**Hand-over after the visit to the hire firm**

They rent inspection stations to packing halls for a few months at a time. Units come back knocked about, with cables torn off. They want a six-axis collaborative robot arm standing on its control cabinet, with a camera at its end and a small belt conveyor beside it.

- **Volume and price:** 200 stations a year, selling at about €32,000 each.
- **Arm:** 10 kg at 1,400 mm reach. Every joint turns at 100°/s or more. It returns to a point within ±0.1 mm.
- **Tools:** some hirers swap the camera for their own tool, so the end face is ISO 9409-1-50-4-M6. Some bring an air hose.
- **People:** they work beside it without a fence (ISO/TS 15066). Stop functions are to be PL d, category 3. The arm must not sink when the mains fails. The operator needs an emergency stop at hand on any side.
- **Belt:** 200 mm wide, which they stock. It carries 10 kg of goods at 10 m/min or more, and its top has to meet packing lines 840 to 920 mm high.
- **Moving:** the van's lift takes 300 kg for the whole station. Cabinet and conveyor must each pass an 800 mm doorway.
- **Site:** indoors, on concrete that may be drilled. The supply is 230 V single phase, and the station is rated at 1,500 W. The halls are dusty and the arm gets wiped down, so the arm is to be IP54. The cabinet stays dry.
- **Repair:** one fitter with hand tools must exchange a failed joint in half a shift.

On our side: we are machine builders. No single tool may cost more than €8,000, and two fitters do all the final assembly.

# The design

**What the brief asks in numbers**

1. **Load cases.** 10 kg at 1.4 m puts 10 × 9.81 × 1.4 = 137 Nm on the shoulder. The arm's own links bring that to about 298 Nm by estimate. The elbow sees 69 Nm from the load and about 120 Nm in all. A mains failure at full speed is the worst case for the base: I estimate 700 Nm, still to be tested.

**Standing up without tipping**

2. **Cabinet and conveyor are separate units.** Joined side by side they would not pass the doorway. The cabinet stands on four feet 390 mm apart across its width. The conveyor rolls on braked castors 250 mm apart, whose wheels can swivel 24 mm inward. At about 40 kg, a sideways push of 40 × 9.81 × 0.101 / 0.93 = 43 N at the belt tips it, so on site a strut ties it to the cabinet. This is a 30 × 30 × 3 steel tube, screwed to the cabinet's front left post and to both long ties of the conveyor, 0.37 m up. A push of 200 N leaves it 200 × (0.93 − 0.37) − 40 = 72 Nm to hold. That is 72 / 0.226 = 320 N on the far tie and 320 × 0.553 = 177 Nm at the post: 67 MPa in the tube, and under 2 kN on each of its four M4 screws.

3. **The cabinet is locked to the floor.** Cabinet and arm weigh about 195 kg, which resists 195 × 9.81 × 0.195 = 373 Nm. That holds the loaded arm at rest, but not a brake stop.
   - The alternative is weight and width alone. With a factor of 1.5 on the stop (1,050 Nm), and 260 kg left for cabinet and arm under the lift's limit, the feet would have to stand 820 mm apart. That fails the doorway.
   - Four M12 resin anchors hold the 25 mm floor plate instead. The two far rods, at 5 kN each and 305 mm from the tipping line, add 3,050 Nm.

4. **The force runs through a frame, not the skin.** The foot's four M8 bolts sit on Ø170, so 700 Nm gives at most 4.1 kN on one bolt. A 160 mm square pedestal tube passes the load to 40 × 40 × 4 steel tubes. The 1.5 mm sheet is not relied on for it. The pedestal's top plate is faced, tapped and reamed after welding, because welding pulls it out of flat.

**Six joints from three sizes**

5. **Arm lengths.** 700 mm from shoulder to elbow, 586 to the first wrist axis and 114 to the last one make 1,400.

6. **Strain-wave reducers with hollow shafts.** Planetary gears cost less, but their backlash at 1.4 m would use up the ±0.1 mm. A 20-bit encoder on each output resolves 2π × 1,400 / 2²⁰ = 0.008 mm.

7. **Torque and speed.** I count motor torque × ratio × 0.7.

| Joint | Rated torque | Needed at rest | Brake at the output | Speed |
|---|---|---|---|---|
| J1, J2 | 3.6 × 120 × 0.7 = 302, rated 300 Nm | 298 Nm (J2) | 480 Nm | 2,400 / 120 rpm = 120°/s |
| J3 | 1.8 × 100 × 0.7 = 126, rated 125 Nm | 120 Nm | 200 Nm | 180°/s |
| J4 to J6 | 0.45 × 100 × 0.7 = 31.5, rated 31 Nm | 15 Nm from 10 kg at the flange | 50 Nm | 180°/s |

   A 160:1 reducer would ease the shoulder, but gives only 90°/s. One large size throughout would save part numbers, but each extra kilogram at the wrist adds about 13 Nm at the shoulder, which has 2 Nm to spare. Hence three sizes. The brakes are spring-applied, so the arm stays up without supply.

8. **Output joint.** A crossed roller bearing takes the tilting moment. At J1 and J2, 16 M5 screws on Ø95 carry the torque by friction: 16 × 7.5 kN × 0.15 × 0.0475 m = 855 Nm. The 12 M4 on Ø119 that hold the module in its housing are weaker: 12 × 4.6 kN × 0.15 × 0.0595 m = 493 Nm. The flexspline's eight M8 give about 530 Nm. Both fall short of a 700 Nm brake stop, and need more or stronger screws.

9. **Contact is judged from motor current.** Six torque sensors would feel more, but add cost to a station that sells at €32,000.

**A joint that one fitter can exchange**

10. **Each joint is a closed module on the link that its output is bolted to.** It slides into the next housing from the output end. One ring of screws, driven from the cap side, draws it against a web. To part two links the fitter removes cap, board and that ring. Reducer, brake and encoders stay set. The price is that a spare module comes with that link's end piece.

**Little outside to tear off**

11. **Cables run through the joints.** The bores are Ø21, Ø17 and Ø8. One bus with 48 V goes from board to board, so few wires cross each joint. On the arm, only the camera's short lead lies outside; the belt's cord and the emergency stop's lead unplug at the cabinet's back. The mains cord is fixed in a gland, and needs a plug-in inlet instead. Four pads on the upper arm, with three M4 threads each, take a hirer's air hose.

12. **Link screws are hidden.** The upper arm's root has 12 M5 under a rubber collar. Its eight elbow screws are reached with a long driver from inside. Six thin tubes lead the forearm's screws to their seats. Four screws leaning at 28° hold the wrist end through the housing's open ends.

13. **Links and housings are sand cast in A356.** Die casting needs dies far over €8,000, and milling from solid wastes most of the block. Walls are 4 to 5 mm, with 2 mm of stock on machined faces. At the root neck of the upper arm (Ø120 outside, Ø112 inside) J2's peak of 450 Nm gives 11 MPa and a 700 Nm brake stop 17 MPa, against a yield of about 80 MPa as cast, so strength does not set the wall.

**A belt that meets the hirer's line**

14. **Legs slide in sleeves, and each pair is lifted by an M16 screw with a handwheel.** Rows of pin holes would be cheaper, but meet a line only in steps. The belt's top goes from 830 to 932 mm.

15. **Drive.** The 7 Nm gearmotor pulls 7 / 0.0225 = 311 N at the roller. 10 kg of goods at a friction of 0.4 needs 39 N. At 93 rpm a Ø45 roller runs at 13 m/min. The drive roller tapers to Ø44.6 at both ends, to keep the belt in the middle.

**Power and stopping**

16. **48 V for the arm.** Two contactors in series and a separate torque-off wire end each stop. On an ordinary stop the controller has 0.8 s to ramp down first; if its watchdog trips, the power drops at once. The emergency stop sits on a 2.6 m lead and parks by its magnet on the cabinet's back.

**Making**

- Castings: sand cast, bored, turned or milled, drilled in jigs, painted.
- Flanges, shafts, motor cases, caps and tool end: turned.
- Skin, door, bed, guard and brackets: laser cut and bent. Side panels: punched, with lanced vents.
- Cabinet frame and strut: sawn tube, welded. Conveyor frame: sawn slotted aluminium profile with corner brackets.
- Bought: reducers, bearings, motors, brakes, encoders, camera, supplies, safety controller, gearmotor and castors.

**Assembly**

1. Weld and machine the pedestal, weld it into the cabinet, coat, and fit the electrics.
2. Build and run in each joint module on the bench, on the link that its output is bolted to, with its harness threaded. This keeps the two fitters' final work short.
3. Bolt the foot to the pedestal. Add the links from the base out: module, screw ring, board, plug.
4. Fit the tool end, close all the caps, and add bracket and camera.
5. Build the conveyor's stands. Tighten the upper cross members with the legs already in their sleeves, so that sawn lengths do not set the play. Add bed, rollers, belt, drive and guard.
6. On site, with the side panels off, lower the cabinet over the four bonded rods, level it, lock its floor plate and fit the conveyor's strut before the arm runs.

**Check against the brief**

- **10 kg at 1,400 mm:** not shown. With the load's centre at the flange, J2 has about 1% in hand and J3 4%, by estimate. A centre 50 mm further out adds 4.9 Nm, which takes J2 past its rating. Bending the wrist does the same: it can put the flange 1,442 mm out. Both together overload J3 too. These joints need more rated torque, or the arm lighter links. Acceleration uses their peak torque. To be tested warm.
- **100°/s:** the slowest joints are rated for 120°/s; with 10 kg at full reach, 100°/s asks 300 × 1.75 / 0.7 = 750 W, against the fuse's steady 576 W. The lift asks for more than that only within 40° of level, which is 80° or 0.8 s, and the fuse passes 960 W for 2 s. To be tested.
- **±0.1 mm, IP54, ISO/TS 15066, PL d:** to be tested. PL d must also be calculated, for each stop and for the contact limit. A single relay without a feedback contact would leave the belt's stop short of category 3. So two force-guided relays in series cut its supply. They share one housing, no wider than a single relay, as the rail is full. Their feedback contact has an input of its own: the rest takes 12 of the safety controller's 16.
- **Holding without mains:** met by estimate once the brakes have closed, 480 Nm against 298, 200 against 120 and, at the wrist, 50 against 15 from the load. How far the arm drops before that is to be tested.
- **Tool face:** met in its sizes, but eight screw pockets notch the rim of its Ø63 boss. **Air hose:** met, on the upper arm by its pads. The forearm has no hose pads, so it needs two strap-on hose clips, which aren't in the parts list yet.
- **Emergency stop:** missed, as it is at hand on one side at a time; the lead reaches the front round either side, but there is only one box to set down. Fixed stops must be added at the station's front and both sides, in series with the box, which then stays at the back. Their places and leads have to be worked out. The left one belongs on the conveyor's far side, as nobody there reaches the cabinet across the belt, and needs a plug so that the two units still part.
- **Belt:** met, 200 mm wide, 13 m/min, 830 to 932 mm.
- **300 kg:** met by estimate, 237 kg.
- **800 mm doorway:** met, 506 mm with the shoulder axis turned across the cabinet; the conveyor is about 425 mm.
- **1,500 W:** met by estimate. The arm's fuse passes 12 A × 48 V = 576 W, and 20 A or 960 W for 2 s. One that allowed the supply's full 32 A would let the arm alone take 1,536 W. The controller keeps the arm under the fuse's limits, with gentler starts. 960 W, 184 W for the belt and 120 W for controls leave 236 W for losses, enough for supplies of 82% efficiency or better.
- **Half-shift exchange:** to be tested. How one fitter holds the arm's weight while J1 or J2 is parted has to be worked out first.
- **€32,000:** not costed. Sand casting, current-based contact sensing and stock profile serve it.
- **€8,000 a tool:** not shown until patterns, core boxes and the collar's mould are quoted.
- **Two fitters:** their hours per station have still to be added up for 200 a year.

**Weak spots**

- A full-load lift at full speed asks 300 Nm × 2.1 rad/s / 0.7 = 900 W, against the 960 W that the fuse gives for 2 s, and 576 W after that. The controller must limit it, but not below 100°/s.
- The camera can meet the forearm housing, and the upper arm can meet the cabinet. Software has to keep out of those poses.
- Both handwheels must be turned in step. With the belt's top above about 860 mm, the front screw is too short for its lock nut, and the thread alone holds the height. The rear's 415 mm screw would reach, and must replace it.
- Every new site needs four drilled holes.

**Open points**

- The model that follows still lacks the fixed emergency stops and the other changes named above.
- They hold up its release.

design.py (build123d, millimetres) builds the pieces and their assembly, and ends with product, the parts list, where each made piece names the folder of its shop programs. Its other words: bodies: what moves as one, the first standing still; joins: how the copies of a body hold; joints: a tree, each at 0 in the pose drawn; stops: copies that meet at the end of a range; couples: gears, screws, belts and cables; order: each copy with the way it comes from, and how far; show: about six seconds of the product at work; yearly: how many are made in a year; spec: the ratings, loads, sizes and flows of such a product; drives: what moves each axis; tools: tool points with their payload; harnesses: wires and cables with their ends, holds and runs, cut to length. Part 1 of 5:

FILE: design.py
"""Six-axis collaborative arm (10 kg, 1400 reach) on its control cabinet, with a camera over a belt conveyor."""

import math
from functools import cache, partial
from types import SimpleNamespace as Sizes

from build123d import *


# ---- Arm: axes and pose ----
SHOULDER_HEIGHT, UPPER_ARM, FOREARM = 180, 700, 586
WRIST_OFFSET, WRIST_STEP, FLANGE_REACH = 159, 114, 106
SWING, LIFT, FOLD, PITCH, YAW, ROLL = 43, 54.3, 115.5, -63, 180, -47

# ---- Fits and threads ----
PRESS, SLIP, BOND, LEAD_IN = 0.04, 0.03, 0.05, 0.5
BEARING_GRIP, CLOSE_FIT, LOCK_WASHER = 0.01, 0.01, 0.5  # k5 journals and N7 seats; H6 on h5; DIN 6798, pressed flat
PITCHES = {2: 0.4, 2.5: 0.45, 3: 0.5, 4: 0.7, 5: 0.8, 6: 1, 8: 1.25, 10: 1.5, 12: 1.75, 16: 2}
CLEAR = {2: 2.4, 2.5: 2.9, 3: 3.4, 4: 4.5, 5: 5.5, 6: 6.6, 8: 9, 12: 13.5, 16: 17.5}
CAP_HEADS = {2: (3.8, 1.5), 2.5: (4.5, 2), 3: (5.5, 2.5), 4: (7, 3), 5: (8.5, 4), 6: (10, 5), 8: (13, 6)}  # head, key
BUTTON_HEADS = {4: (7.6, 2.5), 5: (9.5, 3), 6: (10.5, 4), 8: (14, 5)}
NUTS = {4: (7, 3.2), 5: (8, 4.7), 6: (10, 5.2), 8: (13, 6.8), 12: (18, 10.8), 16: (24, 14.8)}  # across flats, height
BALL_BEARINGS = {"6700": (10, 15, 4), "6704": (20, 27, 4), "6705": (25, 32, 4), "6807": (35, 47, 7), "6808": (40, 52, 7)}
RING_GRAMS = {"6700": 1, "6704": 3, "6705": 4, "6807": 14, "6808": 16}
GROOVES = {1: (1.5, 0.75), 1.5: (2, 1.15)}  # O-ring cord: width and depth of its groove

# ---- Joint modules: z runs from the seam at the output to the cap, x along the branch ----
SEAM, PILOT_DEPTH, SPIGOT = 0.5, 2.5, 1.5
DOWEL_DEPTHS = {3: 5, 4: 6, 5: 7}  # a dowel stands on the floor of its hole, and one diameter proud
SPACER_PIN_ROOM = 0.2  # the spline spacer is centred by its pilot alone; the dowel only keeps its screw holes in line
STOCK = 2  # left on cast faces that are machined
BRANCH_DRAFT, RIM_LENGTH, RIM_WALL, RIM_RUN_OUT = 1, 9, 1, 0.5  # the rim round a cap ring is turned inside and outside in one chucking
CAP_PROUD, CAP_FLANGE, CAP_WALL, CAP_LAND, CAP_SCREW_LENGTH = 2, 1.5, 2, 1.3, 8
MARK_WIDTH, MARK_LENGTH, MARK_DEPTH = 2.5, 3, 0.75  # zero marks at the seams
SEAL_LEAD = (0.4, 1.1)  # 20 degree lead-in for a cap's O-ring: radial, deep
SHAFT_SEAL_WIDTH, AIR_GAP = 4, 0.5
SHIM, END_FLOAT = 0.7, 0.03  # the input shaft's bearings stand between two shoulders, which take the wave generator's thrust either way
BRAKE_PILOT, JACK_ANGLES = 1.2, (0, 180)  # a cap has two jacking threads under its ring, for its own screws
BOARD, WIRE_PLATE, POST, POST_STUD, POST_AF = 1.6, 1.5, 6, 6, 5
POST_SCREW, BUSH_FLANGE, BUSH_NECK, TIE_FINGER, TIE_TAB = 2.5, 1.5, 3, 5, 8.5
MOTOR_LEADS, BUS_LEADS, ENCODER_LEADS, BRAKE_LEADS = -32, 32, 148, 212  # degrees from the branch
KEEPER_ANGLES = (-34, 34, 146, 214)  # the screws that keep a module shut; their ways through the housing's web pass the leads too
FINGER_ANGLE = KEEPER_ANGLES[1]
# Heat bridge from the large board's transistors to the cap. J2 holding 10 kg at full reach (17.8 A) loses 5.7 W there, hot;
# vias 1.5, pads 0.5 + 1.0, bridge 0.4 and cap 0.7 K/W put the board 23 K over its housing
BRIDGE = Sizes(x=(13, 35), y=(-12, 3.5), ear=6.5, ear_t=2.5, film=0.5, pad=1, squeeze=0.25)


def ring_of(count, screw, pcd, start=None):
    return Sizes(count=count, screw=screw, pcd=pcd, start=180 / count if start is None else start)


def corners_of(across, along):
    return [(a * across / 2, b * along / 2) for a, b in ((-1, -1), (1, -1), (1, 1), (-1, 1))]


def ring_split(ball):
    return (ball[0] + ball[1]) / 2 + 0.5


class Joint:
    """One size of joint module."""

    def __init__(self, **sizes):
        vars(self).update(sizes)
        self.ball = BALL_BEARINGS[self.ball_name]
        self.roller_top = self.plate + self.roller[2]
        self.spacer_top = self.roller_top + self.spacer
        self.cup_end = self.hub_top + self.cup[1]
        self.nose_z = self.cup_end - self.generator
        self.case_front = self.cup_end + 0.5
        self.spline_top = self.case_front + SPIGOT
        self.flange_top = self.spline_top + self.case_flange
        self.web_top, self.web_bore = self.flange_top + self.web, self.case_d + 1
        self.seal_floor = self.case_front + 1 + SHAFT_SEAL_WIDTH
        self.front_ball = self.seal_floor + self.lip
        self.case_floor = self.front_ball + self.ball[2]
        self.stator_z = self.case_floor + 0.5
        self.stack_z = self.stator_z + (self.stator[1] - self.stator[2]) / 2
        self.case_end = self.stator_z + self.stator[1] + 1.5
        self.shield_top = self.case_end + self.shield
        self.rear_ball = self.shield_top - 1.8 - SHIM - self.ball[2]
        self.brake_top = self.shield_top + self.brake
        self.plate_z = self.brake_top + POST + BOARD
        self.board_z = self.plate_z + WIRE_PLATE + POST
        self.top = self.length - CAP_PROUD
        self.cap_floor = self.length - self.cap_screws.screw - 1.5 - CAP_FLANGE
        self.cartridge = self.mouth - 0.5
        self.ball_split = ring_split(self.ball)
        self.output_ring = self.tube[0] + 11
        self.pilot_top = self.hub_top + self.boss - 0.5
        self.shaft_end = self.brake_top + 2
        self.brake_bore, self.brake_pilot = self.ball[0] + 7, self.ball[0] + 11
        self.stack_pin, self.module_pin = polar(self.main_screws.pcd / 2, 0), polar(self.main_screws.pcd / 2, 180)
        self.keepers = [polar(self.main_screws.pcd / 2, angle) for angle in KEEPER_ANGLES]
        self.bridge = self.length - CAP_WALL - BRIDGE.pad - BRIDGE.film - BOARD - self.board_z


LARGE_BOARD = Sizes(name="large", d=96, bore=24, notch=7, posts=ring_of(3, POST_SCREW, 76, 0), peg=None)
SMALL_BOARD = Sizes(name="small", d=72, bore=14, notch=5, posts=ring_of(3, POST_SCREW, 54, 0), peg=(3, [(-23.7, 0)]))  # hole for the peg of a Micro-Fit 43650 socket

# Joint torques are the motor's x ratio x 0.7. The windings suit 48 V: 0.20 Nm/A gives 41 V of back EMF at 2400 rpm, 0.16 Nm/A gives 42 V at 3000.
# Reducers and crossed roller bearings are ordered to the arm's drawing, as a pair on one bolt circle
LARGE = Joint(  # J1 and J2
    size=32, ratio=120, d=145, length=180, branch_z=94, branch_x=84, wall=5, blend=10, mouth=128, cap_d=122,
    cap_screws=ring_of(4, 3, 135), main_screws=ring_of(12, 4, 119), main_length=50, keeper_length=40, pin_length=35, module_pin_length=12, cord=1.5,
    face=Sizes(pilot=76, port=64, wall=14, dowel=5, screws=ring_of(16, 5, 95)), face_length=40,
    plate=6, flange_d=106, hub_top=13, roller=(85, 132, 20), spacer=9, spline_pilot=108, web=9, lead_way=10, port=46,
    cup=(83, 36), boss=6, boss_screws=ring_of(8, 8, 46), boss_length=16, cup_pilot=32, generator=13, nose=38,
    tube=(25, 21), tube_seal=(32, 4), tube_ball="6705", ball_name="6808", shaft_seal=50, lip=1.5,
    case_d=111, case_flange=7, case_screws=ring_of(3, 3, 105.5), case_length=35, notch=12,
    stator=(100, 46, 34), rotor=(43, 62), shield=5, brake=22, board=LARGE_BOARD, bundle=4.6,
    motor_rating="3.6 Nm at 18 A, 6 Nm peak at 30 A, 2400 rpm", brake_rating="4 Nm 12 W", rated=300, peak=450, speed=120,
    grams=dict(inner=470, outer=740, flexspline=200, spline=900, generator=390, stator=1400, rotor=400, brake=1050, disc=85))
MEDIUM = Joint(  # J3
    size=25, ratio=100, d=114, length=142, branch_z=74, branch_x=66, wall=4.5, blend=7, mouth=99, cap_d=93,
    cap_screws=ring_of(4, 2.5, 105), main_screws=ring_of(12, 3, 92), main_length=40, keeper_length=30, pin_length=28, module_pin_length=10, cord=1.5,
    face=Sizes(pilot=58, port=48, wall=10, dowel=4, screws=ring_of(12, 4, 74)), face_length=30,
    plate=5, flange_d=82, hub_top=11, roller=(66, 102, 16), spacer=8, spline_pilot=84, web=7, lead_way=9.5, port=34,
    cup=(64, 28), boss=4, boss_screws=ring_of(8, 6, 37), boss_length=12, cup_pilot=26, generator=10, nose=33,
    tube=(20, 17), tube_seal=(26, 4), tube_ball="6704", ball_name="6807", shaft_seal=45, lip=1.5,
    case_d=85, case_flange=5, case_screws=ring_of(3, 2.5, 80.5), case_length=25, notch=10,
    stator=(76, 34, 24), rotor=(38, 49), shield=4, brake=15, board=LARGE_BOARD, bundle=4.6,
    motor_rating="1.8 Nm at 11 A, 2.9 Nm peak at 18 A, 3000 rpm", brake_rating="2 Nm 10 W", rated=125, peak=200, speed=180,
    grams=dict(inner=215, outer=350, flexspline=95, spline=420, generator=180, stator=590, rotor=130, brake=420, disc=65))
SMALL = Joint(  # J4, J5 and J6
    size=17, ratio=100, d=86, length=113, branch_z=62, branch_x=52, wall=4, blend=5, mouth=74, cap_d=68,
    cap_screws=ring_of(4, 2, 78), main_screws=ring_of(8, 3, 67.5), main_length=30, keeper_length=22, pin_length=22, module_pin_length=8, cord=1,
    face=Sizes(pilot=40, wall=9, dowel=3, screws=ring_of(8, 3, 51.5)), face_length=22,
    plate=3.5, flange_d=58, hub_top=7, roller=(45, 76, 12), spacer=6, spline_pilot=60, web=6, lead_way=8, port=28,
    cup=(43.5, 20), boss=3, boss_screws=ring_of(8, 4, 24), boss_length=10, cup_pilot=16, generator=6.5, nose=19,
    tube=(10, 8), tube_seal=(14, 3), tube_ball="6700", ball_name="6704", shaft_seal=26, lip=1,
    case_d=61, case_flange=4.5, case_screws=ring_of(3, 2.5, 56.5), case_length=20, notch=8,
    stator=(52, 24, 17), rotor=(22, 30), shield=3, brake=12, board=SMALL_BOARD, bundle=3.4,
    motor_rating="0.45 Nm at 2.8 A, 1 Nm peak at 6.2 A, 3000 rpm", brake_rating="0.5 Nm 6 W", rated=31, peak=70, speed=180,
    grams=dict(inner=90, outer=170, flexspline=35, spline=170, generator=55, stator=185, rotor=41, brake=180, disc=20))

# ---- Foot ----
FOOT_D, FOOT_RIM, FOOT_NECK, FOOT_BLEND = 190, 13, 76, 40
FOOT_HEIGHT = SHOULDER_HEIGHT - LARGE.branch_z
FOOT_BOLTS, FOOT_PINS = ring_of(4, 8, 170, 0), ring_of(2, 8, 170, 45)
FOOT_SLOT = 2  # the second pin stands in a radial slot, so much longer than wide
POCKET_D, POCKET_PCD, POCKET_FLOOR = 34, 184, 21
FOOT_ROOM = (138, 130)  # at the floor and under the top
SOCKET_PLATE = Sizes(d=156, t=3, sunk=7, bore=20.5, earth=23, tie=-42, screws=ring_of(4, 3, 147, 20))
# The one pin map of the arm's M23 plug and socket. Pins 1 to 8 run round from the key, 9 is in the middle; 7 and 8 are free
ARM_PINS = {"+48V": 1, "GND": 2, "PE": 3, "PERMIT": 4, "CANH": 5, "CANL": 6, "SCREEN": 9}
ARM_SOCKET = Sizes(contacts=ring_of(8, 0, 12), back=10, cup=3)

# ---- Upper arm: z from the shoulder housing's branch ----
UPPER_LENGTH = UPPER_ARM - LARGE.branch_x - MEDIUM.branch_x
UPPER_FLANGE, UPPER_WALL, ROOT_FILLET = 8, 5, 2
ROOT_NECK, ROOT_NECK_LENGTH = 120, 8  # turned behind the flange, under the collar, to seat its screws
UPPER_ROWS = [(122, UPPER_FLANGE), (118, 126), (112, 266), (108, 400), (108, 460), (MEDIUM.d, 526)]  # diameter, z
ROOT_FACE = Sizes(pilot=122, wall=14, dowel=5, screws=ring_of(12, 5, 135))
TOP_FACE = Sizes(pilot=64, port=56, wall=10, dowel=4, screws=ring_of(8, 5, 80))
PADS = [(106, 61.5), (400, 56)]  # dress-pack pads on both sides: z, height over the axis
PAD_LENGTH, PAD_WIDTH, PAD_PITCH, PAD_SCREW, PAD_THREAD, PAD_THICK = 80, 18, 16, 4, 6, 11
PAD_BOSS = Sizes(d=8, draft=3, radius=2)  # the core follows each pad, and leaves one boss behind each thread
RATING_PLATE = Sizes(length=88, width=60, t=0.3, z=222, angle=90, on=(115.8, 112))  # on: the arm's diameters under its ends
COLLAR = Sizes(d=151, band=17, height=31, neck=121.5, wall=3, stretch=3)

# ---- Elbow bend and forearm ----
ELBOW_DROP = LARGE.branch_x + LARGE.branch_z - MEDIUM.branch_z - (WRIST_OFFSET - WRIST_STEP)
ELBOW_REACH, ELBOW_WALL, FOREARM_D, FOREARM_WALL = 84, 4.5, 88, 4
FOREARM_LENGTH = FOREARM - ELBOW_REACH - SMALL.branch_x
FOREARM_FACE = Sizes(pilot=50, port=44, wall=9, dowel=4, screws=ring_of(6, 5, 62, 0))
WRIST_FACE = Sizes(pilot=34, port=28, wall=11, dowel=4, screws=None)
SLANT = Sizes(screw=5, length=20, spots=[(x - 3, y) for x, y in corners_of(48, 22)], angle=28, grip=9, seat=9, room=16)  # its screws lean toward the housing's two open ends
CHUTE = Sizes(d=10, bore=9, length=FOREARM_LENGTH - FOREARM_FACE.wall - 1)  # tubes that lead each of the elbow's screws, and a 500 long driver, down the forearm onto its seat
TUBE_SCREW_LENGTH, FOREARM_DOWEL = 16, (34.5, 15)  # radius, angle

# ---- Tool end: z from the last seam, outward negative; face to ISO 9409-1-50-4-M6 ----
TOOL_FACE = SMALL.branch_z - FLANGE_REACH
TOOL = Sizes(base=-9, floor=-7.5, board=-7.5 - POST, ring=-14.5, step=-37, room=-31, d=78, neck=72, bore=56, ring_d=79, port=SMALL.tube[1],
             boss=63, recess=31.5, recess_depth=10, dowel=6, thread=9, bolts=ring_of(4, 6, 50), screws=ring_of(8, 3, 64), head_z=-33.5, length=30,
             lights=8, light_d=5, light_z=-11.8, side_z=-24, seat=37, buttons=(0, 90), socket=135,
             board_d=54, board_bore=12, board_screws=ring_of(4, POST_SCREW, 46, 58))
BRACKET = Sizes(t=4, drop=86, waist=46, shelf=42, eye=15, screws=((-12, 26), (12, 26)), turn=TOOL.socket - 90,
                neck=18, pilot=4, pin=10)  # a pilot in the flange's recess and a pin in its dowel hole locate it
BRACKET_PIN = polar(TOOL.bolts.pcd / 2, BRACKET.turn)
CAMERA = Sizes(w=96, depth=46, h=22, middle=64)

# ---- Cabinet: the arm's first axis stands at x = y = 0 ----
WIDTH, FRONT, BACK, BOTTOM, ROOF, MOUNT_Z = 450, -590, 280, 35, 775, 810
SLOPE_RUN, SLOPE_DROP, SKIN, BORDER, PANEL_GAP = 210, 140, 1.5, 38, 1.5
SLOPE = math.degrees(math.atan2(SLOPE_DROP, SLOPE_RUN))
INSIDE = WIDTH - 2 * SKIN
TUBE, TUBE_WALL, TUBE_CORNER, BASE_PLATE = 40, 4, 5, 25  # load frame
FLOOR, FRAME_TOP = BOTTOM + BASE_PLATE, ROOF - SKIN
POST_X, MID_POST_X = (INSIDE - TUBE) / 2, (INSIDE - TUBE) / 2 - 10
FRONT_POST_Y, MID_POST_Y, BACK_POST_Y = FRONT + SKIN + TUBE / 2, -330, BACK - SKIN - TUBE / 2
FRAME_TUBES = {"Frame post": FRAME_TOP - TUBE - FLOOR, "Middle post": FRAME_TOP - TUBE - FLOOR, "Hinge post": 570, "Latch post": 570,
               "Frame rail": BACK_POST_Y - MID_POST_Y + TUBE, "Frame beam": INSIDE - 2 * TUBE}
PEDESTAL = Sizes(tube=160, wall=6, corner=8, plate=210, t=11, stock=12, radius=55, bore=60, land=72)  # the plate is faced after welding, but for the land that it is clamped by
PEDESTAL.height = MOUNT_Z - PEDESTAL.t - FRAME_TOP + TUBE
FEET = [(x, y) for x in (-195, 195) for y in (-460, 190)]
FOOT_RIBS = Sizes(count=4, t=6, start=-20)
ANCHORS = Sizes(screw=12, spots=[(x, y) for x in (-110, 110) for y in (-270, 190)], height=80, depth=110, washer=(13, 24, 2.5))
DOOR = Sizes(w=352, h=500, z=332, depth=16, gap=2, hinges=(177, 481), latch=(122, 0), grip=-SKIN - TUBE, latch_hole=(20, 50), latch_screws=((0, -34), (0, 34)))
DOOR_STOP = Sizes(w=44, h=25, t=10, hole=30, rise=150, buffer=(15, 20), squeeze=1)  # its buffers push the door out against the latch's cam
WELD_STUD = Sizes(d=4, length=8, flange=13, rim=2)
HINGE = Sizes(leaf=21, height=40, t=2, knuckle=7, rise=4.5, holes=((14, -12), (14, 12)), x=-(DOOR.w + DOOR.gap) / 2)
FRONT_HOLES = [(-202, 58), (-102, 65), (102, 65), (202, 58)]
TRAY = Sizes(w=394, h=182, depth=13, along=150)
SCREEN = Sizes(w=284, h=172, t=6, body=(256, 144, 36), screws=corners_of(270, 120))
BUTTONS, BUTTON_HOLE = [(101, 30), (161, 30)], 22.3
VENTS = Sizes(length=60, width=20, height=6, first=(-498, 148), pitch=(48, 74), count=(15, 8), skipped=3)
LUG = Sizes(side=25, t=8, spots=[(y, z) for y, top in ((FRONT_POST_Y + 32.5, 595), (BACK_POST_Y - 32.5, 710)) for z in (95, top)])
PANEL_PIN = Sizes(d=8, head=10, length=9, lift=1.2)  # a side panel hangs by two headed pins on its upper lugs while its screws are out
GEAR_PLATE = Sizes(w=420, h=480, t=4, z=330, screws=corners_of(2 * MID_POST_X, 440), rail=((-130, 160), (130, 160)),
                   earth={"mains": (150, 200), "supply": (165, 110), "arm": (-155, 200), "frame": (172, -228), "belt": (168, 185), "48 V": (-172, -215), "24 V": (-20, 88)})
SUPPLY = Sizes(w=280, h=127, depth=84, at=(0, -160))
CONTROLLER = Sizes(w=245, h=120, depth=60, at=(-15, 5))
FAN = Sizes(side=120, depth=38, at=(0, 600), screws=corners_of(105, 105))
GLAND_AT, OUTLET_AT, MODULE_HEIGHT, RAIL_LENGTH = (-140, 110), (-60, 110), 84, 280
STOP_BOX = Sizes(side=70, depth=52, at=(125, 660), mushroom=40, lead=5, magnet=(43, 6))  # the emergency stop, on a lead that reaches round to the operator; parked on the back
SAFETY_PORTS = {"box": (60, 110), "cell": (130, 110)}
CORD, BELT_CORD, CORD_WAY = 8, 6.3, [(-511, -1259), (-467, -1041), (-418, -846), (-417, -711), (-330, -541), (-302, -417), (-290, 0), (-285, 330)]

# ---- Conveyor: y along the belt, from the middle between its legs ----
CONVEYOR_AT = Pos(-656, -623, 0) * Rot(0, 0, -3)
PROFILE, SLEEVE, SLOT, SLOT_LIP, SLOT_DEPTH, SLEEVE_SLOT, CORE = 40, 64, 8.2, 3.5, 12, 9.5, 6.8
LEG_X, LEG_Y, RAIL_Z, RAIL_ENDS = 125, 310, 808, (-378, 490)
RAIL_FACE = LEG_X + PROFILE / 2
CASTOR = Sizes(height=100, wheel=75, tread=28, trail=24, plate=(76, 92), t=5, bolts=corners_of(56, 76), headings=(55, 65, 70, 80), stub=50, bevel=3, cross_bolt=28, thread=12)
SLEEVE_Z = CASTOR.height + CASTOR.t
LEG_TOP, UPPER_CROSS_Z, TIE_Z, REAR_CROSS_Z, LOW_CROSS_Z = 772, 577, 350, 450, 175
CROSS_GAP = 0.75  # at each end of an upper cross member: its brackets slide along its slots, so the sleeves set how far the legs stand apart
PROFILES = {"Front sleeve": 310, "Rear sleeve": 405, "Leg": 610, "Upper cross member": 2 * (LEG_X - CROSS_GAP) - PROFILE, "Screw cross member": 2 * LEG_X - SLEEVE,
            "Low cross member": 2 * LEG_X - SLEEVE, "Long tie": 2 * LEG_Y - SLEEVE, "Side rail": RAIL_ENDS[1] - RAIL_ENDS[0]}
ANGLE = Sizes(leg=38, width=32, t=4, hole=23)
# The strut lies on both long ties and is screwed to the cabinet's hinge post; upright slots in its plate take up an uneven floor
STRUT = Sizes(side=30, wall=3, corner=4, length=570, y=-570, z=TIE_Z + (PROFILE + 30) / 2, t=6, plate=(36, 68), screws=corners_of(20, 48), slide=6)
HEIGHT_SCREW = Sizes(d=16, hole=20, top=616, lengths=(330, 415), wheel=120, range=(-2, 100))
# At the top of the travel a cross pin in each leg's slot meets a screw through its sleeve's back. The front legs are then 153 in their sleeves, and the front screw 22 in its handwheel
LEG_STOP = Sizes(d=6, length=36, rise=12)
STOP_SCREW_Z = LEG_TOP - PROFILES["Leg"] + LEG_STOP.rise + HEIGHT_SCREW.range[1] + (LEG_STOP.d + 6) / 2
PIVOT = Sizes(t=3, radius=50, drop=42, arc=38, flange=36, screws=36, washer=1.6)
PIVOT_Z = RAIL_Z - PROFILE / 2 - PIVOT.drop
PIVOT_BOLTS = (PIVOT_Z, PIVOT_Z - PIVOT.arc)
LEG_HOLES = [(0, z - LEG_TOP + PROFILES["Leg"]) for z in PIVOT_BOLTS]
ROLLER = Sizes(d=45, length=204, z=RAIL_Z, tail=-356, drive=500, shaft=16, journal=12, bearing=(12, 28, 8), pin=8, pin_end=116.5, pull=112, screws=(-80, 80))
CROWN = Sizes(d=44.6, length=50)  # the drive roller tapers to both ends, so the belt keeps to its middle
ROLLER_SEAT = (ROLLER.bearing[1] - BEARING_GRIP, ROLLER.bearing[2])
FLOATING_SEAT = (ROLLER.bearing[1] + CLOSE_FIT, ROLLER.bearing[2] + 1)  # takes up the frame's width at the drive roller's idle end
BED = Sizes(t=2, ends=(ROLLER.tail + 16, ROLLER.drive - 16), flange=34, screws=(-280, 70, 420))  # it ends 3.5 from each roller, and its flanges close the nips from the side
BELT_WIDTH, BELT_THICK, TAKE_UP, FLAT_LENGTH, FLAT_DEPTH, SET_SCREW = 200, 2, 4, 10, 1, 8
DRIVE = Sizes(y=415, z=655, plate=10, eye=24, pulley=38, pulley_x=160, pulley_length=30, belt=15, slide=6, motor_rise=48, bolts=((-32, -22), (32, -22), (32, 80), (-32, 80)), rail_bolts=(390, 425))
DRIVE_SPAN = math.hypot(ROLLER.drive - DRIVE.y, ROLLER.z - DRIVE.z)
DRIVE_SLANT = math.degrees(math.atan2(ROLLER.z - DRIVE.z, ROLLER.drive - DRIVE.y))
GUARD = Sizes(radius=50, x=159, depth=54, lap=12, tab=2, tab_width=44, tab_foot=28, tab_rise=42, foot_hole=17, side_hole=28)


# ======== Sketching helpers ========
LOW = (Align.CENTER, Align.CENTER, Align.MIN)


def traced(corners):
    """A closed outline as (x, y, arc radius to this point, + anticlockwise). A corner's third number is a chamfer, or a radius if negative."""
    out = []
    for k, (x, y, *ease) in enumerate(corners):
        if not ease or not ease[0]:
            out.append((x, y, 0))
            continue
        here = Vector(x, y)
        back, on = ((Vector(*corners[n % len(corners)][:2]) - here).normalized() for n in (k - 1, k + 1))
        radius = max(-ease[0], 0)
        leg = radius / math.tan(math.radians(back.get_angle(on)) / 2) if radius else ease[0]
        a, b = here + back * leg, here + on * leg
        out += [(a.X, a.Y, 0), (b.X, b.Y, math.copysign(radius, on.cross(back).Z))]
    return out


def outline(corners, plane=Plane.XY):
    points = traced(corners)
    with BuildSketch(plane) as sketch:
        with BuildLine():
            for a, b in zip(points, points[1:] + points[:1]):
                if b[2]:
                    RadiusArc(a[:2], b[:2], -b[2])
                elif math.dist(a[:2], b[:2]) > 1e-6:
                    Line(a[:2], b[:2])
        make_face()
    return sketch.sketch


def halved(outside, inside):
    return [(d / 2, *rest) for d, *rest in outside + inside[::-1]]


def turned(outside, inside):
    """Half section of a round piece, from its outside and inside as (diameter, z), both with z rising."""
    return outline(halved(outside, inside), Plane.XZ)


def sleeve(bore, d, z0, z1, ease=0):
    return [(d, z0, ease), (d, z1, ease)], [(bore, z0, ease * bool(bore)), (bore, z1, ease * bool(bore))]


def polar(radius, angle):
    return radius * math.cos(math.radians(angle)), radius * math.sin(math.radians(angle))


def spots(ring):
    return [polar(ring.pcd / 2, ring.start + 360 * k / ring.count) for k in range(ring.count)]


def turned_over(points):
    return [(x, -y) for x, y in points]


def level(z):
    return Plane.XY.offset(z)


def underside(z):
    return Plane((0, 0, z), x_dir=(1, 0, 0), z_dir=(0, 0, -1))


def flank(radius, angle, z):
    return Plane((*polar(radius, angle), z), x_dir=(0, 0, 1), z_dir=(*polar(1, angle), 0))


def circles(plane, points, d):
    with BuildSketch(plane) as sketch:
        with Locations(*points):
            Circle(d / 2)
    return sketch.sketch


def holes(plane, points, d, depth):
    """Holes into the piece in hand, from a plane that looks out of it."""
    extrude(circles(plane, points, d), -depth, mode=Mode.SUBTRACT)


def hexagon(plane, across):
    with BuildSketch(plane) as sketch:
        RegularPolygon(across / 2, 6, major_radius=False)
    return sketch.sketch


def panel(plane, w, h, radius=0, at=((0, 0),)):
    with BuildSketch(plane) as sketch:
        with Locations(*at):
            RectangleRounded(w, h, radius) if radius else Rectangle(w, h)
    return sketch.sketch


def grooved(d, z, cord):
    width, depth = GROOVES[cord]
    return [(d, z - width / 2), (d - 2 * depth, z - width / 2), (d - 2 * depth, z + width / 2), (d, z + width / 2)]


def mark_spot(d, angle):
    return polar((d + MARK_WIDTH) / 2 - MARK_DEPTH, angle)


def dowel_spot(face):
    return polar(*FOREARM_DOWEL) if face in (FOREARM_FACE, WRIST_FACE) else polar(face.screws.pcd / 2, 0)


def slanted(face):
    """Where the wrist's leaning screws cross their housing's face, as planes that look toward their heads."""
    return [Plane(Location(face) * Pos(x, y) * Rot(0, 180 - math.copysign(SLANT.angle, x), 0)) for x, y in SLANT.spots]


def mating_face(plane, face):
    """Pilot recess, screw ring and dowel hole of a face that takes an output flange or a tube."""
    cutter = [(face.pilot, -PILOT_DEPTH), (face.pilot, -LEAD_IN), (face.pilot + 2 * LEAD_IN, 0)], [(0, -PILOT_DEPTH), (0, 0)]
    revolve(plane * turned(*cutter), Axis(plane.origin, plane.z_dir), mode=Mode.SUBTRACT)
    if face.screws:
        holes(plane, spots(face.screws), face.screws.screw, face.wall + 2)
    holes(plane, [dowel_spot(face)], face.dowel, DOWEL_DEPTHS[face.dowel])


def make_round(profile):
    with BuildPart() as piece:
        revolve(turned(*profile), Axis.Z)
    return piece.part


# ======== Standard parts ========
def make_cap_screw(d, length):
    head, key = CAP_HEADS[d]
    with BuildPart() as screw:
        revolve(turned([(d, -length, min(0.12 * d, 0.6)), (d, 0), (head, 0), (head, d, d / 12)], [(0, -length), (0, d)]), Axis.Z)
        extrude(hexagon(level(d), key), -0.55 * d, mode=Mode.SUBTRACT)
    return screw.part


def make_button_screw(d, length):
    head, key = BUTTON_HEADS[d]
    top = 0.55 * d
    with BuildPart() as screw:
        revolve(turned([(d, -length, 0.5), (d, 0), (head, 0), (head, 0.2 * top), (0.8 * head, 0.65 * top), (1.3 * key, top)], [(0, -length), (0, top)]), Axis.Z)
        extrude(hexagon(level(top), key), -0.6 * top, mode=Mode.SUBTRACT)
    return screw.part


def make_nut(d):
    across, height = NUTS[d]
    with BuildPart() as nut:
        extrude(hexagon(Plane.XY, across), height)
        revolve(turned([(across - 0.2, 0), (1.16 * across, 0.1 * d), (1.16 * across, height - 0.1 * d), (across - 0.2, height)], [(d, 0), (d, height)]), Axis.Z, mode=Mode.INTERSECT)
    return nut.part


def make_locking_nut(d):
    across, height = NUTS[d]
    with BuildPart() as nut:
        add(make_nut(d))
        revolve(turned([(0.94 * across, height), (0.8 * across, height + 1.8)], [(d, height), (d, height + 1.8)]), Axis.Z)
    return nut.part


def make_set_screw(d, length):
    with BuildPart() as screw:
        revolve(turned(*sleeve(0, d, -length, 0, 0.6)), Axis.Z)
        extrude(hexagon(Plane.XY, d / 2), -d / 2, mode=Mode.SUBTRACT)
    return screw.part


def make_ball_ring(size, split, ring):
    bore, d, width = size
    split += 0.1 * (ring == "outer")
    race = [(split, 0), (split, 0.3 * width), (split + 0.3 * width, width / 2), (split, 0.7 * width), (split, width)]
    outside, inside = sleeve(bore, d, 0, width, 0.3)
    return make_round((race, inside) if ring == "inner" else (outside, race))


def make_o_ring(bore, cord):
    with BuildPart() as ring:
        Torus((bore + cord) / 2, cord / 2)
    return ring.part


def make_lip_seal(bore, d, width):
    lip = bore + (d - bore) * 0.4
    return make_round(([(d, 0, 0.3), (d, width, 0.3)], [(lip, 0), (bore, width * 0.6), (bore, width * 0.75), (lip, width)]))


def make_standoff():
    with BuildPart() as post:
        extrude(hexagon(Plane.XY, POST_AF), POST)
        extrude(circles(Plane.XY, [(0, 0)], POST_SCREW), -POST_STUD)
        holes(level(POST), [(0, 0)], POST_SCREW, POST - 1.5)
    return post.part


# ======== Arm: castings ========
def branch_plane(j):
    return flank(j.branch_x, 0, j.branch_z)


@cache
def housing_skin(j):
    with BuildPart() as skin:
        with Locations((0, 0, SEAM)):
            Cylinder(j.d / 2, j.top - SEAM, rotation=(0, 0, 180), align=LOW)
        with Locations(Location((0, 0, j.branch_z), (0, 90, 0))):
            Cone(j.d / 2 - BRANCH_DRAFT, j.d / 2, j.branch_x, align=LOW)
        fillet(skin.edges().filter_by(GeomType.BSPLINE), j.blend)
    return skin.part


@cache
def housing_room(j, end_wall, past=1):
    """The cored room as cast, running past the three openings. The web that the drive module is drawn against spans barrel and branch"""
    room, rim, under, floor = j.d - 2 * j.wall, j.cap_floor - RIM_LENGTH, j.flange_top - STOCK, j.web_top + STOCK
    seat, web, mouth = (d - 2 * STOCK for d in (j.roller[1], j.web_bore, j.mouth))
    wall = [(seat, -past), (seat, j.roller_top), (room, j.roller_top + room - seat), (room, under, -3), (web, under, -2), (web, floor, -2), (room, floor, -3),
            (room, rim - (room - mouth) / 2, -3), (mouth, rim, -3), (mouth, j.top + past)]
    with BuildPart() as core:
        with BuildSketch(flank(0, 0, j.branch_z)):
            for low, high in ((j.spacer_top, under - 0.5), (floor + 0.5, j.length)):
                with Locations((low - j.branch_z, 0)):
                    Rectangle(high - low, j.d, align=(Align.MIN, Align.CENTER))
            Circle(room / 2 - 1.5, mode=Mode.INTERSECT)
        extrude(amount=j.branch_x - end_wall)
        fillet(core.edges().group_by(Axis.X)[-1], 2)
        revolve(Rot(0, 0, 180) * turned(wall, [(0, -past), (0, j.top + past)]), Axis.Z)
        extrude(circles(flank(0, 0, j.branch_z), [(0, 0)], j.port), j.branch_x + past)
    return core.part


def housing_bore(j):
    recess = j.d - 2 * RIM_WALL
    return [(j.roller[1] + 2 * LEAD_IN, SEAM), (j.roller[1], SEAM + LEAD_IN), (j.roller[1], j.flange_top), (j.web_bore, j.flange_top, 0.3),
            (j.web_bore, j.web_top), (j.mouth, j.web_top), (j.mouth, j.cap_floor - SEAL_LEAD[1]), (j.mouth + 2 * SEAL_LEAD[0], j.cap_floor), (recess, j.cap_floor), (recess, j.top)]


def seat_d(face):
    return face.screws.pcd + CAP_HEADS[face.screws.screw][0] + 1.5


def make_housing(j, face):
    with BuildPart() as housing:
        add(housing_skin(j))
        add(housing_room(j, face.wall), mode=Mode.SUBTRACT)
        revolve(Rot(0, 0, 180) * turned(housing_bore(j), [(0, SEAM), (0, j.top)]), Axis.Z, mode=Mode.SUBTRACT)
        revolve(Rot(0, 0, 180) * turned(*sleeve(j.d, j.d + 2 * STOCK, j.cap_floor - RIM_RUN_OUT, j.top)), Axis.Z, mode=Mode.SUBTRACT)
        holes(level(j.web_top), spots(j.main_screws), CLEAR[j.main_screws.screw], j.web)
        holes(underside(j.flange_top), j.keepers, j.lead_way, j.web + 2 * STOCK)
        holes(level(j.web_top), [j.module_pin], j.main_screws.screw + SLIP, j.web)
        holes(level(j.cap_floor), spots(j.cap_screws), j.cap_screws.screw, RIM_LENGTH - 2)
        mating_face(branch_plane(j), face)
        if face is WRIST_FACE:
            for plane in slanted(branch_plane(j)):
                holes(plane.offset(SLANT.grip), [(0, 0)], CLEAR[SLANT.screw], SLANT.grip + 2)
                holes(plane.offset(SLANT.grip + SLANT.room), [(0, 0)], SLANT.seat, SLANT.room)
        holes(branch_plane(j), [mark_spot(j.d, 0)], MARK_WIDTH, MARK_LENGTH)
        holes(underside(SEAM), [mark_spot(j.d, 180)], MARK_WIDTH, MARK_LENGTH)
    return housing.part


def foot_profile():
    roof = FOOT_HEIGHT - LARGE.face.wall
    return ([(FOOT_D, 0, 1), (FOOT_D, FOOT_RIM, -FOOT_BLEND / 2), (LARGE.d, FOOT_NECK, -FOOT_BLEND), (LARGE.d, FOOT_HEIGHT, LEAD_IN)],
            [(SOCKET_PLATE.d + 1, 0, LEAD_IN), (SOCKET_PLATE.d + 1, SOCKET_PLATE.sunk), (FOOT_ROOM[0], SOCKET_PLATE.sunk), (FOOT_ROOM[1], roof, -6),
             (LARGE.face.port, roof), (LARGE.face.port, FOOT_HEIGHT)])


def make_foot():
    with BuildPart() as foot:
        revolve(Rot(0, 0, 135) * turned(*foot_profile()), Axis.Z)
        holes(level(FOOT_HEIGHT), spots(ring_of(4, 0, POCKET_PCD, 0)), POCKET_D, FOOT_HEIGHT - POCKET_FLOOR)
        holes(underside(0), spots(FOOT_BOLTS), CLEAR[FOOT_BOLTS.screw], POCKET_FLOOR)
        holes(underside(0), spots(FOOT_PINS)[:1], FOOT_PINS.screw + SLIP, FOOT_RIM)
        with BuildSketch(underside(0)), Locations(spots(FOOT_PINS)[1]):
            SlotCenterToCenter(FOOT_SLOT, FOOT_PINS.screw + SLIP, rotation=FOOT_PINS.start)
        extrude(amount=-FOOT_RIM, mode=Mode.SUBTRACT)
        holes(underside(SOCKET_PLATE.sunk), spots(SOCKET_PLATE.screws), SOCKET_PLATE.screws.screw, RIM_LENGTH)
        mating_face(level(FOOT_HEIGHT), LARGE.face)
        holes(level(FOOT_HEIGHT), [mark_spot(LARGE.d, 90)], MARK_WIDTH, MARK_LENGTH)
    return foot.part


def make_socket_plate():
    with BuildPart() as plate:
        Cylinder(SOCKET_PLATE.d / 2, SOCKET_PLATE.t, align=LOW)
        holes(level(SOCKET_PLATE.t), [(0, 0)], SOCKET_PLATE.bore, SOCKET_PLATE.t)
        holes(level(SOCKET_PLATE.t), [(SOCKET_PLATE.earth, 0)], CLEAR[4], SOCKET_PLATE.t)
        holes(level(SOCKET_PLATE.t), spots(SOCKET_PLATE.screws), CLEAR[SOCKET_PLATE.screws.screw], SOCKET_PLATE.t)
    return plate.part


def waisted(wall, z0, z1):
    """Half section of the upper arm, so far inside its skin."""
    points = [(d / 2 - wall, z) for d, z in UPPER_ROWS]
    with BuildSketch(Plane.XZ) as sketch:
        with BuildLine():
            Spline(*points)
            Polyline(points[-1], (points[-1][0], z1), (0, z1), (0, z0), (points[0][0], z0), points[0])
        make_face()
    return sketch.sketch


def pad_planes():
    return [flank(height, angle, z) for z, height in PADS for angle in (90, 270)]


def pad_spots():
    return [(k * PAD_PITCH, 0) for k in (-1, 0, 1)]


def pad_sections(plane, wall):
    """Foot and top of a pad, whose flanks slope at 45 degrees, so far inside its skin."""
    less = 2 * wall * math.tan(math.radians(45 / 2))
    return [panel(plane.offset(-wall - drop), PAD_LENGTH - less + 2 * drop, PAD_WIDTH - less + 2 * drop, 6 - less / 2 + drop).face() for drop in (8, 0)]


@cache
def upper_arm_skin():
    with BuildPart() as skin:
        revolve(waisted(0, 0, UPPER_LENGTH), Axis.Z)
        Cylinder(LARGE.d / 2, UPPER_FLANGE, align=LOW)
        Cylinder(ROOT_NECK / 2 + ROOT_FILLET, UPPER_FLANGE + ROOT_FILLET, align=LOW)
        for plane in pad_planes():
            loft(pad_sections(plane, 0))
    return skin.part


@cache
def upper_arm_room(past=3):
    with BuildPart() as core:
        revolve(waisted(UPPER_WALL, -past, UPPER_LENGTH - TOP_FACE.wall - STOCK), Axis.Z)
        fillet(core.edges().group_by(Axis.Z)[-1], 4)
        extrude(circles(level(UPPER_LENGTH + past), [(0, 0)], TOP_FACE.port), -past - 2 * TOP_FACE.wall)
        for plane in pad_planes():
            loft(pad_sections(plane, UPPER_WALL))
            extrude(circles(plane.offset(-PAD_THICK), pad_spots(), PAD_BOSS.d), PAD_THICK, taper=-PAD_BOSS.draft, mode=Mode.SUBTRACT)
            fillet(core.faces(Select.LAST).filter_by(GeomType.CONE).edges().filter_by(lambda e: e.is_closed), PAD_BOSS.radius)
    return core.part


def spigot_profile(face, z, way):
    """The pilot on a tube's end at z, pointing up (1) or down (-1)."""
    end = z + way * (PILOT_DEPTH - 0.5)
    return [(face.pilot - SLIP, z), (face.pilot - SLIP, end, LEAD_IN)][::way], [(0, z), (0, end)][::way]


def make_upper_arm():
    with BuildPart() as arm:
        add(upper_arm_skin())
        revolve(turned(*spigot_profile(ROOT_FACE, 0, -1)), Axis.Z)
        revolve(turned(*spigot_profile(TOP_FACE, UPPER_LENGTH, 1)), Axis.Z)
        add(upper_arm_room(), mode=Mode.SUBTRACT)
        neck = (UPPER_FLANGE, UPPER_FLANGE + ROOT_NECK_LENGTH)
        revolve(turned([(LARGE.d + STOCK, z) for z in neck], [(ROOT_NECK, z, -ROOT_FILLET) for z in neck]), Axis.Z, mode=Mode.SUBTRACT)
        holes(level(UPPER_LENGTH - TOP_FACE.wall), [(0, 0)], seat_d(TOP_FACE), 2 * STOCK)
        for face, z, depth in ((ROOT_FACE, UPPER_FLANGE, UPPER_FLANGE), (TOP_FACE, UPPER_LENGTH, TOP_FACE.wall)):
            holes(level(z), spots(face.screws), CLEAR[face.screws.screw], depth)
            holes(level(z), [dowel_spot(face)], face.dowel + SLIP, depth)
        for plane in pad_planes():
            holes(plane, pad_spots(), PAD_SCREW, PAD_THREAD + 1.5)
    return arm.part


def make_rating_plate():
    p = RATING_PLATE
    ends = list(zip(p.on, (p.z - p.length / 2 - 1, p.z + p.length / 2 + 1)))
    with BuildPart() as plate:
        extrude(panel(flank(0, p.angle, p.z), p.length, p.width, 3), LARGE.d / 2)
        revolve(turned([(d + 2 * p.t, z) for d, z in ends], ends), Axis.Z, mode=Mode.INTERSECT)
    return plate.part


def collar_profile():
    c = COLLAR
    return ([(c.d, 0, -1), (c.d, c.band, -3), (c.neck + 2 * c.wall, c.height, -1)],
            [(LARGE.d - c.stretch, 0), (LARGE.d - c.stretch, c.band - 1.5), (c.neck, c.height - c.wall), (c.neck, c.height)])


def make_collar():
    return make_round(collar_profile())


def elbow_sections(wall):
    """Circles between two quarter ellipses: the throat and the back of the bend."""
    sections = []
    for angle in range(0, 91, 15):
        across, down = polar(1, angle)
        throat, back = (Vector(ELBOW_REACH - (ELBOW_REACH - side * MEDIUM.d / 2) * across, 0, -(ELBOW_DROP - side * FOREARM_D / 2) * down) for side in (1, -1))
        plane = Plane((throat + back) / 2, x_dir=throat - back, z_dir=(back - throat).cross(Vector(0, 1, 0)))
        sections.append(circles(plane, [(0, 0)], (throat - back).length - 2 * wall).face())
    return sections


ELBOW_END = flank(ELBOW_REACH, 0, -ELBOW_DROP)


@cache
def elbow_skin():
    with BuildPart() as skin:
        loft(elbow_sections(0))
    return skin.part


@cache
def elbow_room(past=1):
    with BuildPart() as core:
        loft(elbow_sections(ELBOW_WALL))
        split(bisect_by=level(-MEDIUM.face.wall), keep=Keep.BOTTOM)
        split(bisect_by=ELBOW_END.offset(-FOREARM_FACE.wall), keep=Keep.BOTTOM)
        fillet(core.faces().filter_by(GeomType.PLANE).edges(), 2)
        for plane, face in ((Plane.XY, MEDIUM.face), (ELBOW_END, FOREARM_FACE)):
            extrude(circles(plane.offset(past), [(0, 0)], face.port), -past - face.wall - 1)
    return core.part


def make_elbow_bend():
    with BuildPart() as elbow:
        add(elbow_skin())
        add(elbow_room(), mode=Mode.SUBTRACT)
        mating_face(Plane.XY, MEDIUM.face)
        mating_face(ELBOW_END, FOREARM_FACE)
        holes(Plane.XY, [mark_spot(MEDIUM.d, 90)], MARK_WIDTH, MARK_LENGTH)
    return elbow.part


def forearm_wall(wall, z0, z1, ease=0):
    return [(FOREARM_D - 2 * wall, z0, ease), (SMALL.d - 2 * wall, z1, ease)]


WRIST_END = Plane((0, 0, FOREARM_LENGTH), x_dir=(-1, 0, 0), z_dir=(0, 0, -1))  # the face of the housing on it


def forearm_room(past=3):
    low, high, near, far = FOREARM_FACE.wall + STOCK, FOREARM_LENGTH - WRIST_FACE.wall, FOREARM_FACE.port, WRIST_FACE.port
    return ([(near, -past), (near, low), *forearm_wall(FOREARM_WALL, low, high, -3), (far, high), (far, FOREARM_LENGTH + past)], [(0, -past), (0, FOREARM_LENGTH + past)])

def make_forearm():
    face, through = FOREARM_FACE, WRIST_FACE.wall + 1
    with BuildPart() as arm:
        revolve(turned(forearm_wall(0, 0, FOREARM_LENGTH, LEAD_IN), [(0, 0), (0, FOREARM_LENGTH)]), Axis.Z)
        revolve(turned(*spigot_profile(face, 0, -1)), Axis.Z)
        revolve(turned(*spigot_profile(WRIST_FACE, FOREARM_LENGTH, 1)), Axis.Z)
        revolve(turned(*forearm_room()), Axis.Z, mode=Mode.SUBTRACT)
        holes(underside(face.wall), [(0, 0)], seat_d(face), 2 * STOCK)
        holes(level(face.wall), spots(face.screws), CLEAR[face.screws.screw], face.wall)
        holes(level(FOREARM_LENGTH), spots(face.screws), CHUTE.d + 2 * BOND, through)
        for plane in (level(through), WRIST_END.offset(through)):
            holes(plane, [dowel_spot(face)], face.dowel + SLIP, through)
        for plane in slanted(WRIST_END):
            holes(plane.offset(2), [(0, 0)], SLANT.screw, SLANT.room + 1)
    return arm.part


# ======== Arm: turned and cut parts of a joint ========
def flange_groove_z(j):
    return (j.plate + j.hub_top - LEAD_IN) / 2


def output_flange_profile(j):
    low, hub, boss = 0.5 - PILOT_DEPTH, j.roller[0] - CLOSE_FIT, j.boss_screws.pcd + 2.2 * j.boss_screws.screw
    pilot, seat = j.cup_pilot - CLOSE_FIT, j.tube[0] - CLOSE_FIT - PRESS
    return ([(j.face.pilot - SLIP, low, LEAD_IN), (j.face.pilot - SLIP, 0), (j.flange_d, 0, 0.3), (j.flange_d, j.plate, LEAD_IN), (hub, j.plate),
             *grooved(hub, flange_groove_z(j), j.cord), (hub, j.hub_top - 0.4, 0.3), (boss, j.hub_top - 0.4), (boss, j.hub_top), (pilot, j.hub_top), (pilot, j.pilot_top, LEAD_IN)],
            [(j.tube[1], low, -2), (j.tube[1], 1), (seat, 1), (seat, j.pilot_top, LEAD_IN)])


def make_output_flange(j):
    with BuildPart() as flange:
        revolve(turned(*output_flange_profile(j)), Axis.Z)
        holes(level(j.plate), spots(j.face.screws), CLEAR[j.face.screws.screw], j.plate)
        holes(level(j.plate), [dowel_spot(j.face)], j.face.dowel + SLIP, j.plate)
        holes(level(j.hub_top), spots(j.boss_screws), j.boss_screws.screw, j.hub_top + PILOT_DEPTH)
    return flange.part


def stack_holes(j):
    return spots(j.main_screws) + j.keepers


def spline_spacer_profile(j):
    """Centres the circular spline on the roller bearing's outer ring."""
    d, lip = j.roller[1] - 0.3, j.roller_top - SPIGOT
    return [(d, lip), (d, j.spacer_top, LEAD_IN)], [(j.cartridge, lip, 0.3), (j.cartridge, j.roller_top), (j.spline_pilot, j.roller_top), (j.spline_pilot, j.spacer_top, LEAD_IN)]


def make_spline_spacer(j):
    with BuildPart() as spacer:
        revolve(turned(*spline_spacer_profile(j)), Axis.Z)
        holes(level(j.spacer_top), stack_holes(j), CLEAR[j.main_screws.screw], j.spacer)
        holes(level(j.spacer_top), [j.stack_pin], j.main_screws.screw + SPACER_PIN_ROOM, j.spacer)
    return spacer.part


def cable_tube_profile(j):
    return sleeve(j.tube[1], j.tube[0] - CLOSE_FIT, 1, j.brake_top + 4.5, 0.3)


def make_cable_tube(j):
    return make_round(cable_tube_profile(j))


def input_shaft_profile(j):
    journal, bore, collar, seat = j.ball[0] + BEARING_GRIP, j.tube[0] + 1.5, j.rotor[0] + 1.5, j.rotor[0] - BOND
    hub, end, seal = j.ball[0] - 1 + PRESS, j.ball[0] - 2 - BOND, j.nose_z + j.tube_seal[1] + 0.5
    _, ring, width = BALL_BEARINGS[j.tube_ball]
    return ([(j.nose + PRESS, j.nose_z, 0.3), (j.nose + PRESS, j.cup_end), (journal, j.cup_end, 0.2), (journal, j.case_floor), (collar, j.case_floor), (collar, j.stack_z),
             (seat, j.stack_z), (seat, j.rear_ball, 0.3), (journal, j.rear_ball), (journal, j.shield_top + 0.5, 0.2), (hub, j.shield_top + 0.5),
             (hub, j.brake_top - 3, 0.2), (end, j.brake_top - 3), (end, j.shaft_end, 0.3)],
            [(j.tube_seal[0], j.nose_z, 0.3), (j.tube_seal[0], seal), (bore, seal), (bore, j.shaft_end - width), (ring - BEARING_GRIP, j.shaft_end - width), (ring - BEARING_GRIP, j.shaft_end, 0.3)])


def make_input_shaft(j):
    return make_round(input_shaft_profile(j))


def motor_case_profile(j):
    spigot, land, seat, coils = j.spline_pilot - SLIP, j.ball_split + 0.5, j.ball[1] + 2 * CLOSE_FIT, j.stator[0] - 2
    return ([(spigot, j.case_front, 0.3), (spigot, j.spline_top), (j.cartridge, j.spline_top, 0.3), (j.cartridge, j.flange_top, 0.3), (j.case_d, j.flange_top), (j.case_d, j.case_end, 0.3)],
            [(j.shaft_seal, j.case_front, LEAD_IN), (j.shaft_seal, j.seal_floor), (land, j.seal_floor), (land, j.front_ball), (seat, j.front_ball), (seat, j.case_floor, 0.3),
             (coils, j.case_floor), (coils, j.stack_z), (j.stator[0] + BOND, j.stack_z), (j.stator[0] + BOND, j.case_end, 0.3)])


def make_motor_case(j):
    with BuildPart() as case:
        revolve(turned(*motor_case_profile(j)), Axis.Z)
        holes(level(j.flange_top), stack_holes(j), CLEAR[j.main_screws.screw], j.case_flange)
        holes(level(j.flange_top), [j.module_pin], j.main_screws.screw, j.case_flange)
        holes(level(j.flange_top), [j.stack_pin], j.main_screws.screw + SLIP, j.case_flange)
        holes(level(j.case_end), spots(j.case_screws), j.case_screws.screw, RIM_LENGTH + 1)
        with BuildSketch(level(j.case_end)):  # way out for the phase leads
            with PolarLocations(j.case_screws.pcd / 2, 1, MOTOR_LEADS):
                Rectangle(10, j.notch)
        extrude(amount=-j.notch, mode=Mode.SUBTRACT)
    return case.part


def end_shield_profile(j):
    hub, seat, spigot = j.ball[1] + 4, j.rear_ball + j.ball[2] + SHIM + END_FLOAT, j.stator[0] + BOND - SLIP
    pilot, top = j.brake_pilot - SLIP, j.shield_top + BRAKE_PILOT
    return ([(hub, j.rear_ball, 0.3), (hub, j.case_end - 1), (spigot, j.case_end - 1, 0.3), (spigot, j.case_end), (j.case_d, j.case_end, 0.3), (j.case_d, j.shield_top, 0.3), (pilot, j.shield_top), (pilot, top, 0.3)],
            [(j.ball[1] + CLOSE_FIT, j.rear_ball, 0.3), (j.ball[1] + CLOSE_FIT, seat), (j.ball_split, seat), (j.ball_split, j.shield_top), (j.brake_bore, j.shield_top), (j.brake_bore, top)])


def make_end_shield(j):
    with BuildPart() as shield:
        revolve(turned(*end_shield_profile(j)), Axis.Z)
        holes(level(j.shield_top), spots(j.case_screws), j.case_screws.screw + 0.2, j.shield)
    return shield.part


def tab_radius(j):
    return max(j.case_d / 2, j.board.posts.pcd / 2 + 3 + 2 * WIRE_PLATE)


def make_wire_plate(j):
    with BuildPart() as plate:
        with BuildSketch() as spider:
            Circle(j.tube[1] / 2 + 6)
            with PolarLocations(j.board.posts.pcd / 4, j.board.posts.count):
                SlotCenterToCenter(j.board.posts.pcd / 2, 7)
            Rectangle(tab_radius(j) - TIE_FINGER, TIE_FINGER, FINGER_ANGLE, (Align.MIN, Align.CENTER))
            fillet([v for v in spider.vertices() if abs(math.hypot(v.X, v.Y) - j.tube[1] / 2 - 6) < 0.01 and not 0 < math.degrees(math.atan2(v.Y, v.X)) < FINGER_ANGLE], 4)
            fillet([v for v in spider.vertices() if math.hypot(v.X, v.Y) < tab_radius(j) / 2 and 0 < math.degrees(math.atan2(v.Y, v.X)) < FINGER_ANGLE], 0.5)
            Circle(j.tube[1] / 2, mode=Mode.SUBTRACT)
        extrude(amount=WIRE_PLATE)
        tab = [(tab_radius(j) - x, WIRE_PLATE - z, *bend) for x, z, *bend in angle_section(TIE_FINGER, TIE_TAB, WIRE_PLATE)]  # the bus is tied to the finger's bent end
        extrude(outline(tab, Plane.XZ.rotated((0, 0, FINGER_ANGLE))), TIE_FINGER / 2, both=True)
        holes(level(WIRE_PLATE), spots(j.board.posts), CLEAR[POST_SCREW], WIRE_PLATE)
    return plate.part


def make_drive_board(board):
    with BuildPart() as pcb:
        Cylinder(board.d / 2, BOARD, align=LOW)
        holes(level(BOARD), [(0, 0)], board.bore, BOARD)
        holes(level(BOARD), spots(board.posts), POST_SCREW + 0.2, BOARD)
        holes(level(BOARD), [polar(board.d / 2, a) for a in (MOTOR_LEADS, BUS_LEADS)], 2 * board.notch + 3, BOARD)
        holes(level(BOARD), [polar(board.d / 2, a) for a in (ENCODER_LEADS, BRAKE_LEADS)], 8, BOARD)
        if board.peg:
            holes(level(BOARD), board.peg[1], board.peg[0], BOARD)
    return pcb.part


def bridge_patch(x0, x1):
    return panel(Plane.XY, x1 - x0, BRIDGE.y[1] - BRIDGE.y[0], at=[((x0 + x1) / 2, sum(BRIDGE.y) / 2)])


def make_heat_bridge(j):
    """Stands over the vias of the six transistors; its ear goes under the board's nearest screw."""
    with BuildPart() as bridge:
        extrude(bridge_patch(*BRIDGE.x), j.bridge)
        extrude(bridge_patch(BRIDGE.x[1], BRIDGE.x[1] + BRIDGE.ear), BRIDGE.ear_t)
        holes(level(BRIDGE.ear_t), spots(j.board.posts)[:1], CLEAR[POST_SCREW], BRIDGE.ear_t)
    return bridge.part


def make_thermal_pad(t):
    with BuildPart() as pad:
        extrude(bridge_patch(*BRIDGE.x), t)
    return pad.part


def cap_groove_z(j):
    return j.cap_floor - 1 - j.cord


def cap_profile(j):
    spigot, low, rim = j.mouth - 0.1, j.cap_floor - 2 - 2 * j.cord, j.d - 2 * RIM_WALL - 0.4
    return ([(spigot, low, 0.3), *grooved(spigot, cap_groove_z(j), j.cord), (spigot, j.cap_floor), (rim, j.cap_floor, LEAD_IN), (rim, j.cap_floor + CAP_FLANGE),
             (j.cap_d, j.cap_floor + CAP_FLANGE), (j.cap_d, j.length, -0.8)],
            [(j.mouth - 5, low, 0.3), (j.mouth - 5, j.cap_floor - 0.5), (j.cap_d - 2 * CAP_WALL, j.cap_floor - 0.5), (j.cap_d - 2 * CAP_WALL, j.length - CAP_WALL),
             (0, j.length - CAP_WALL), (0, j.length)])
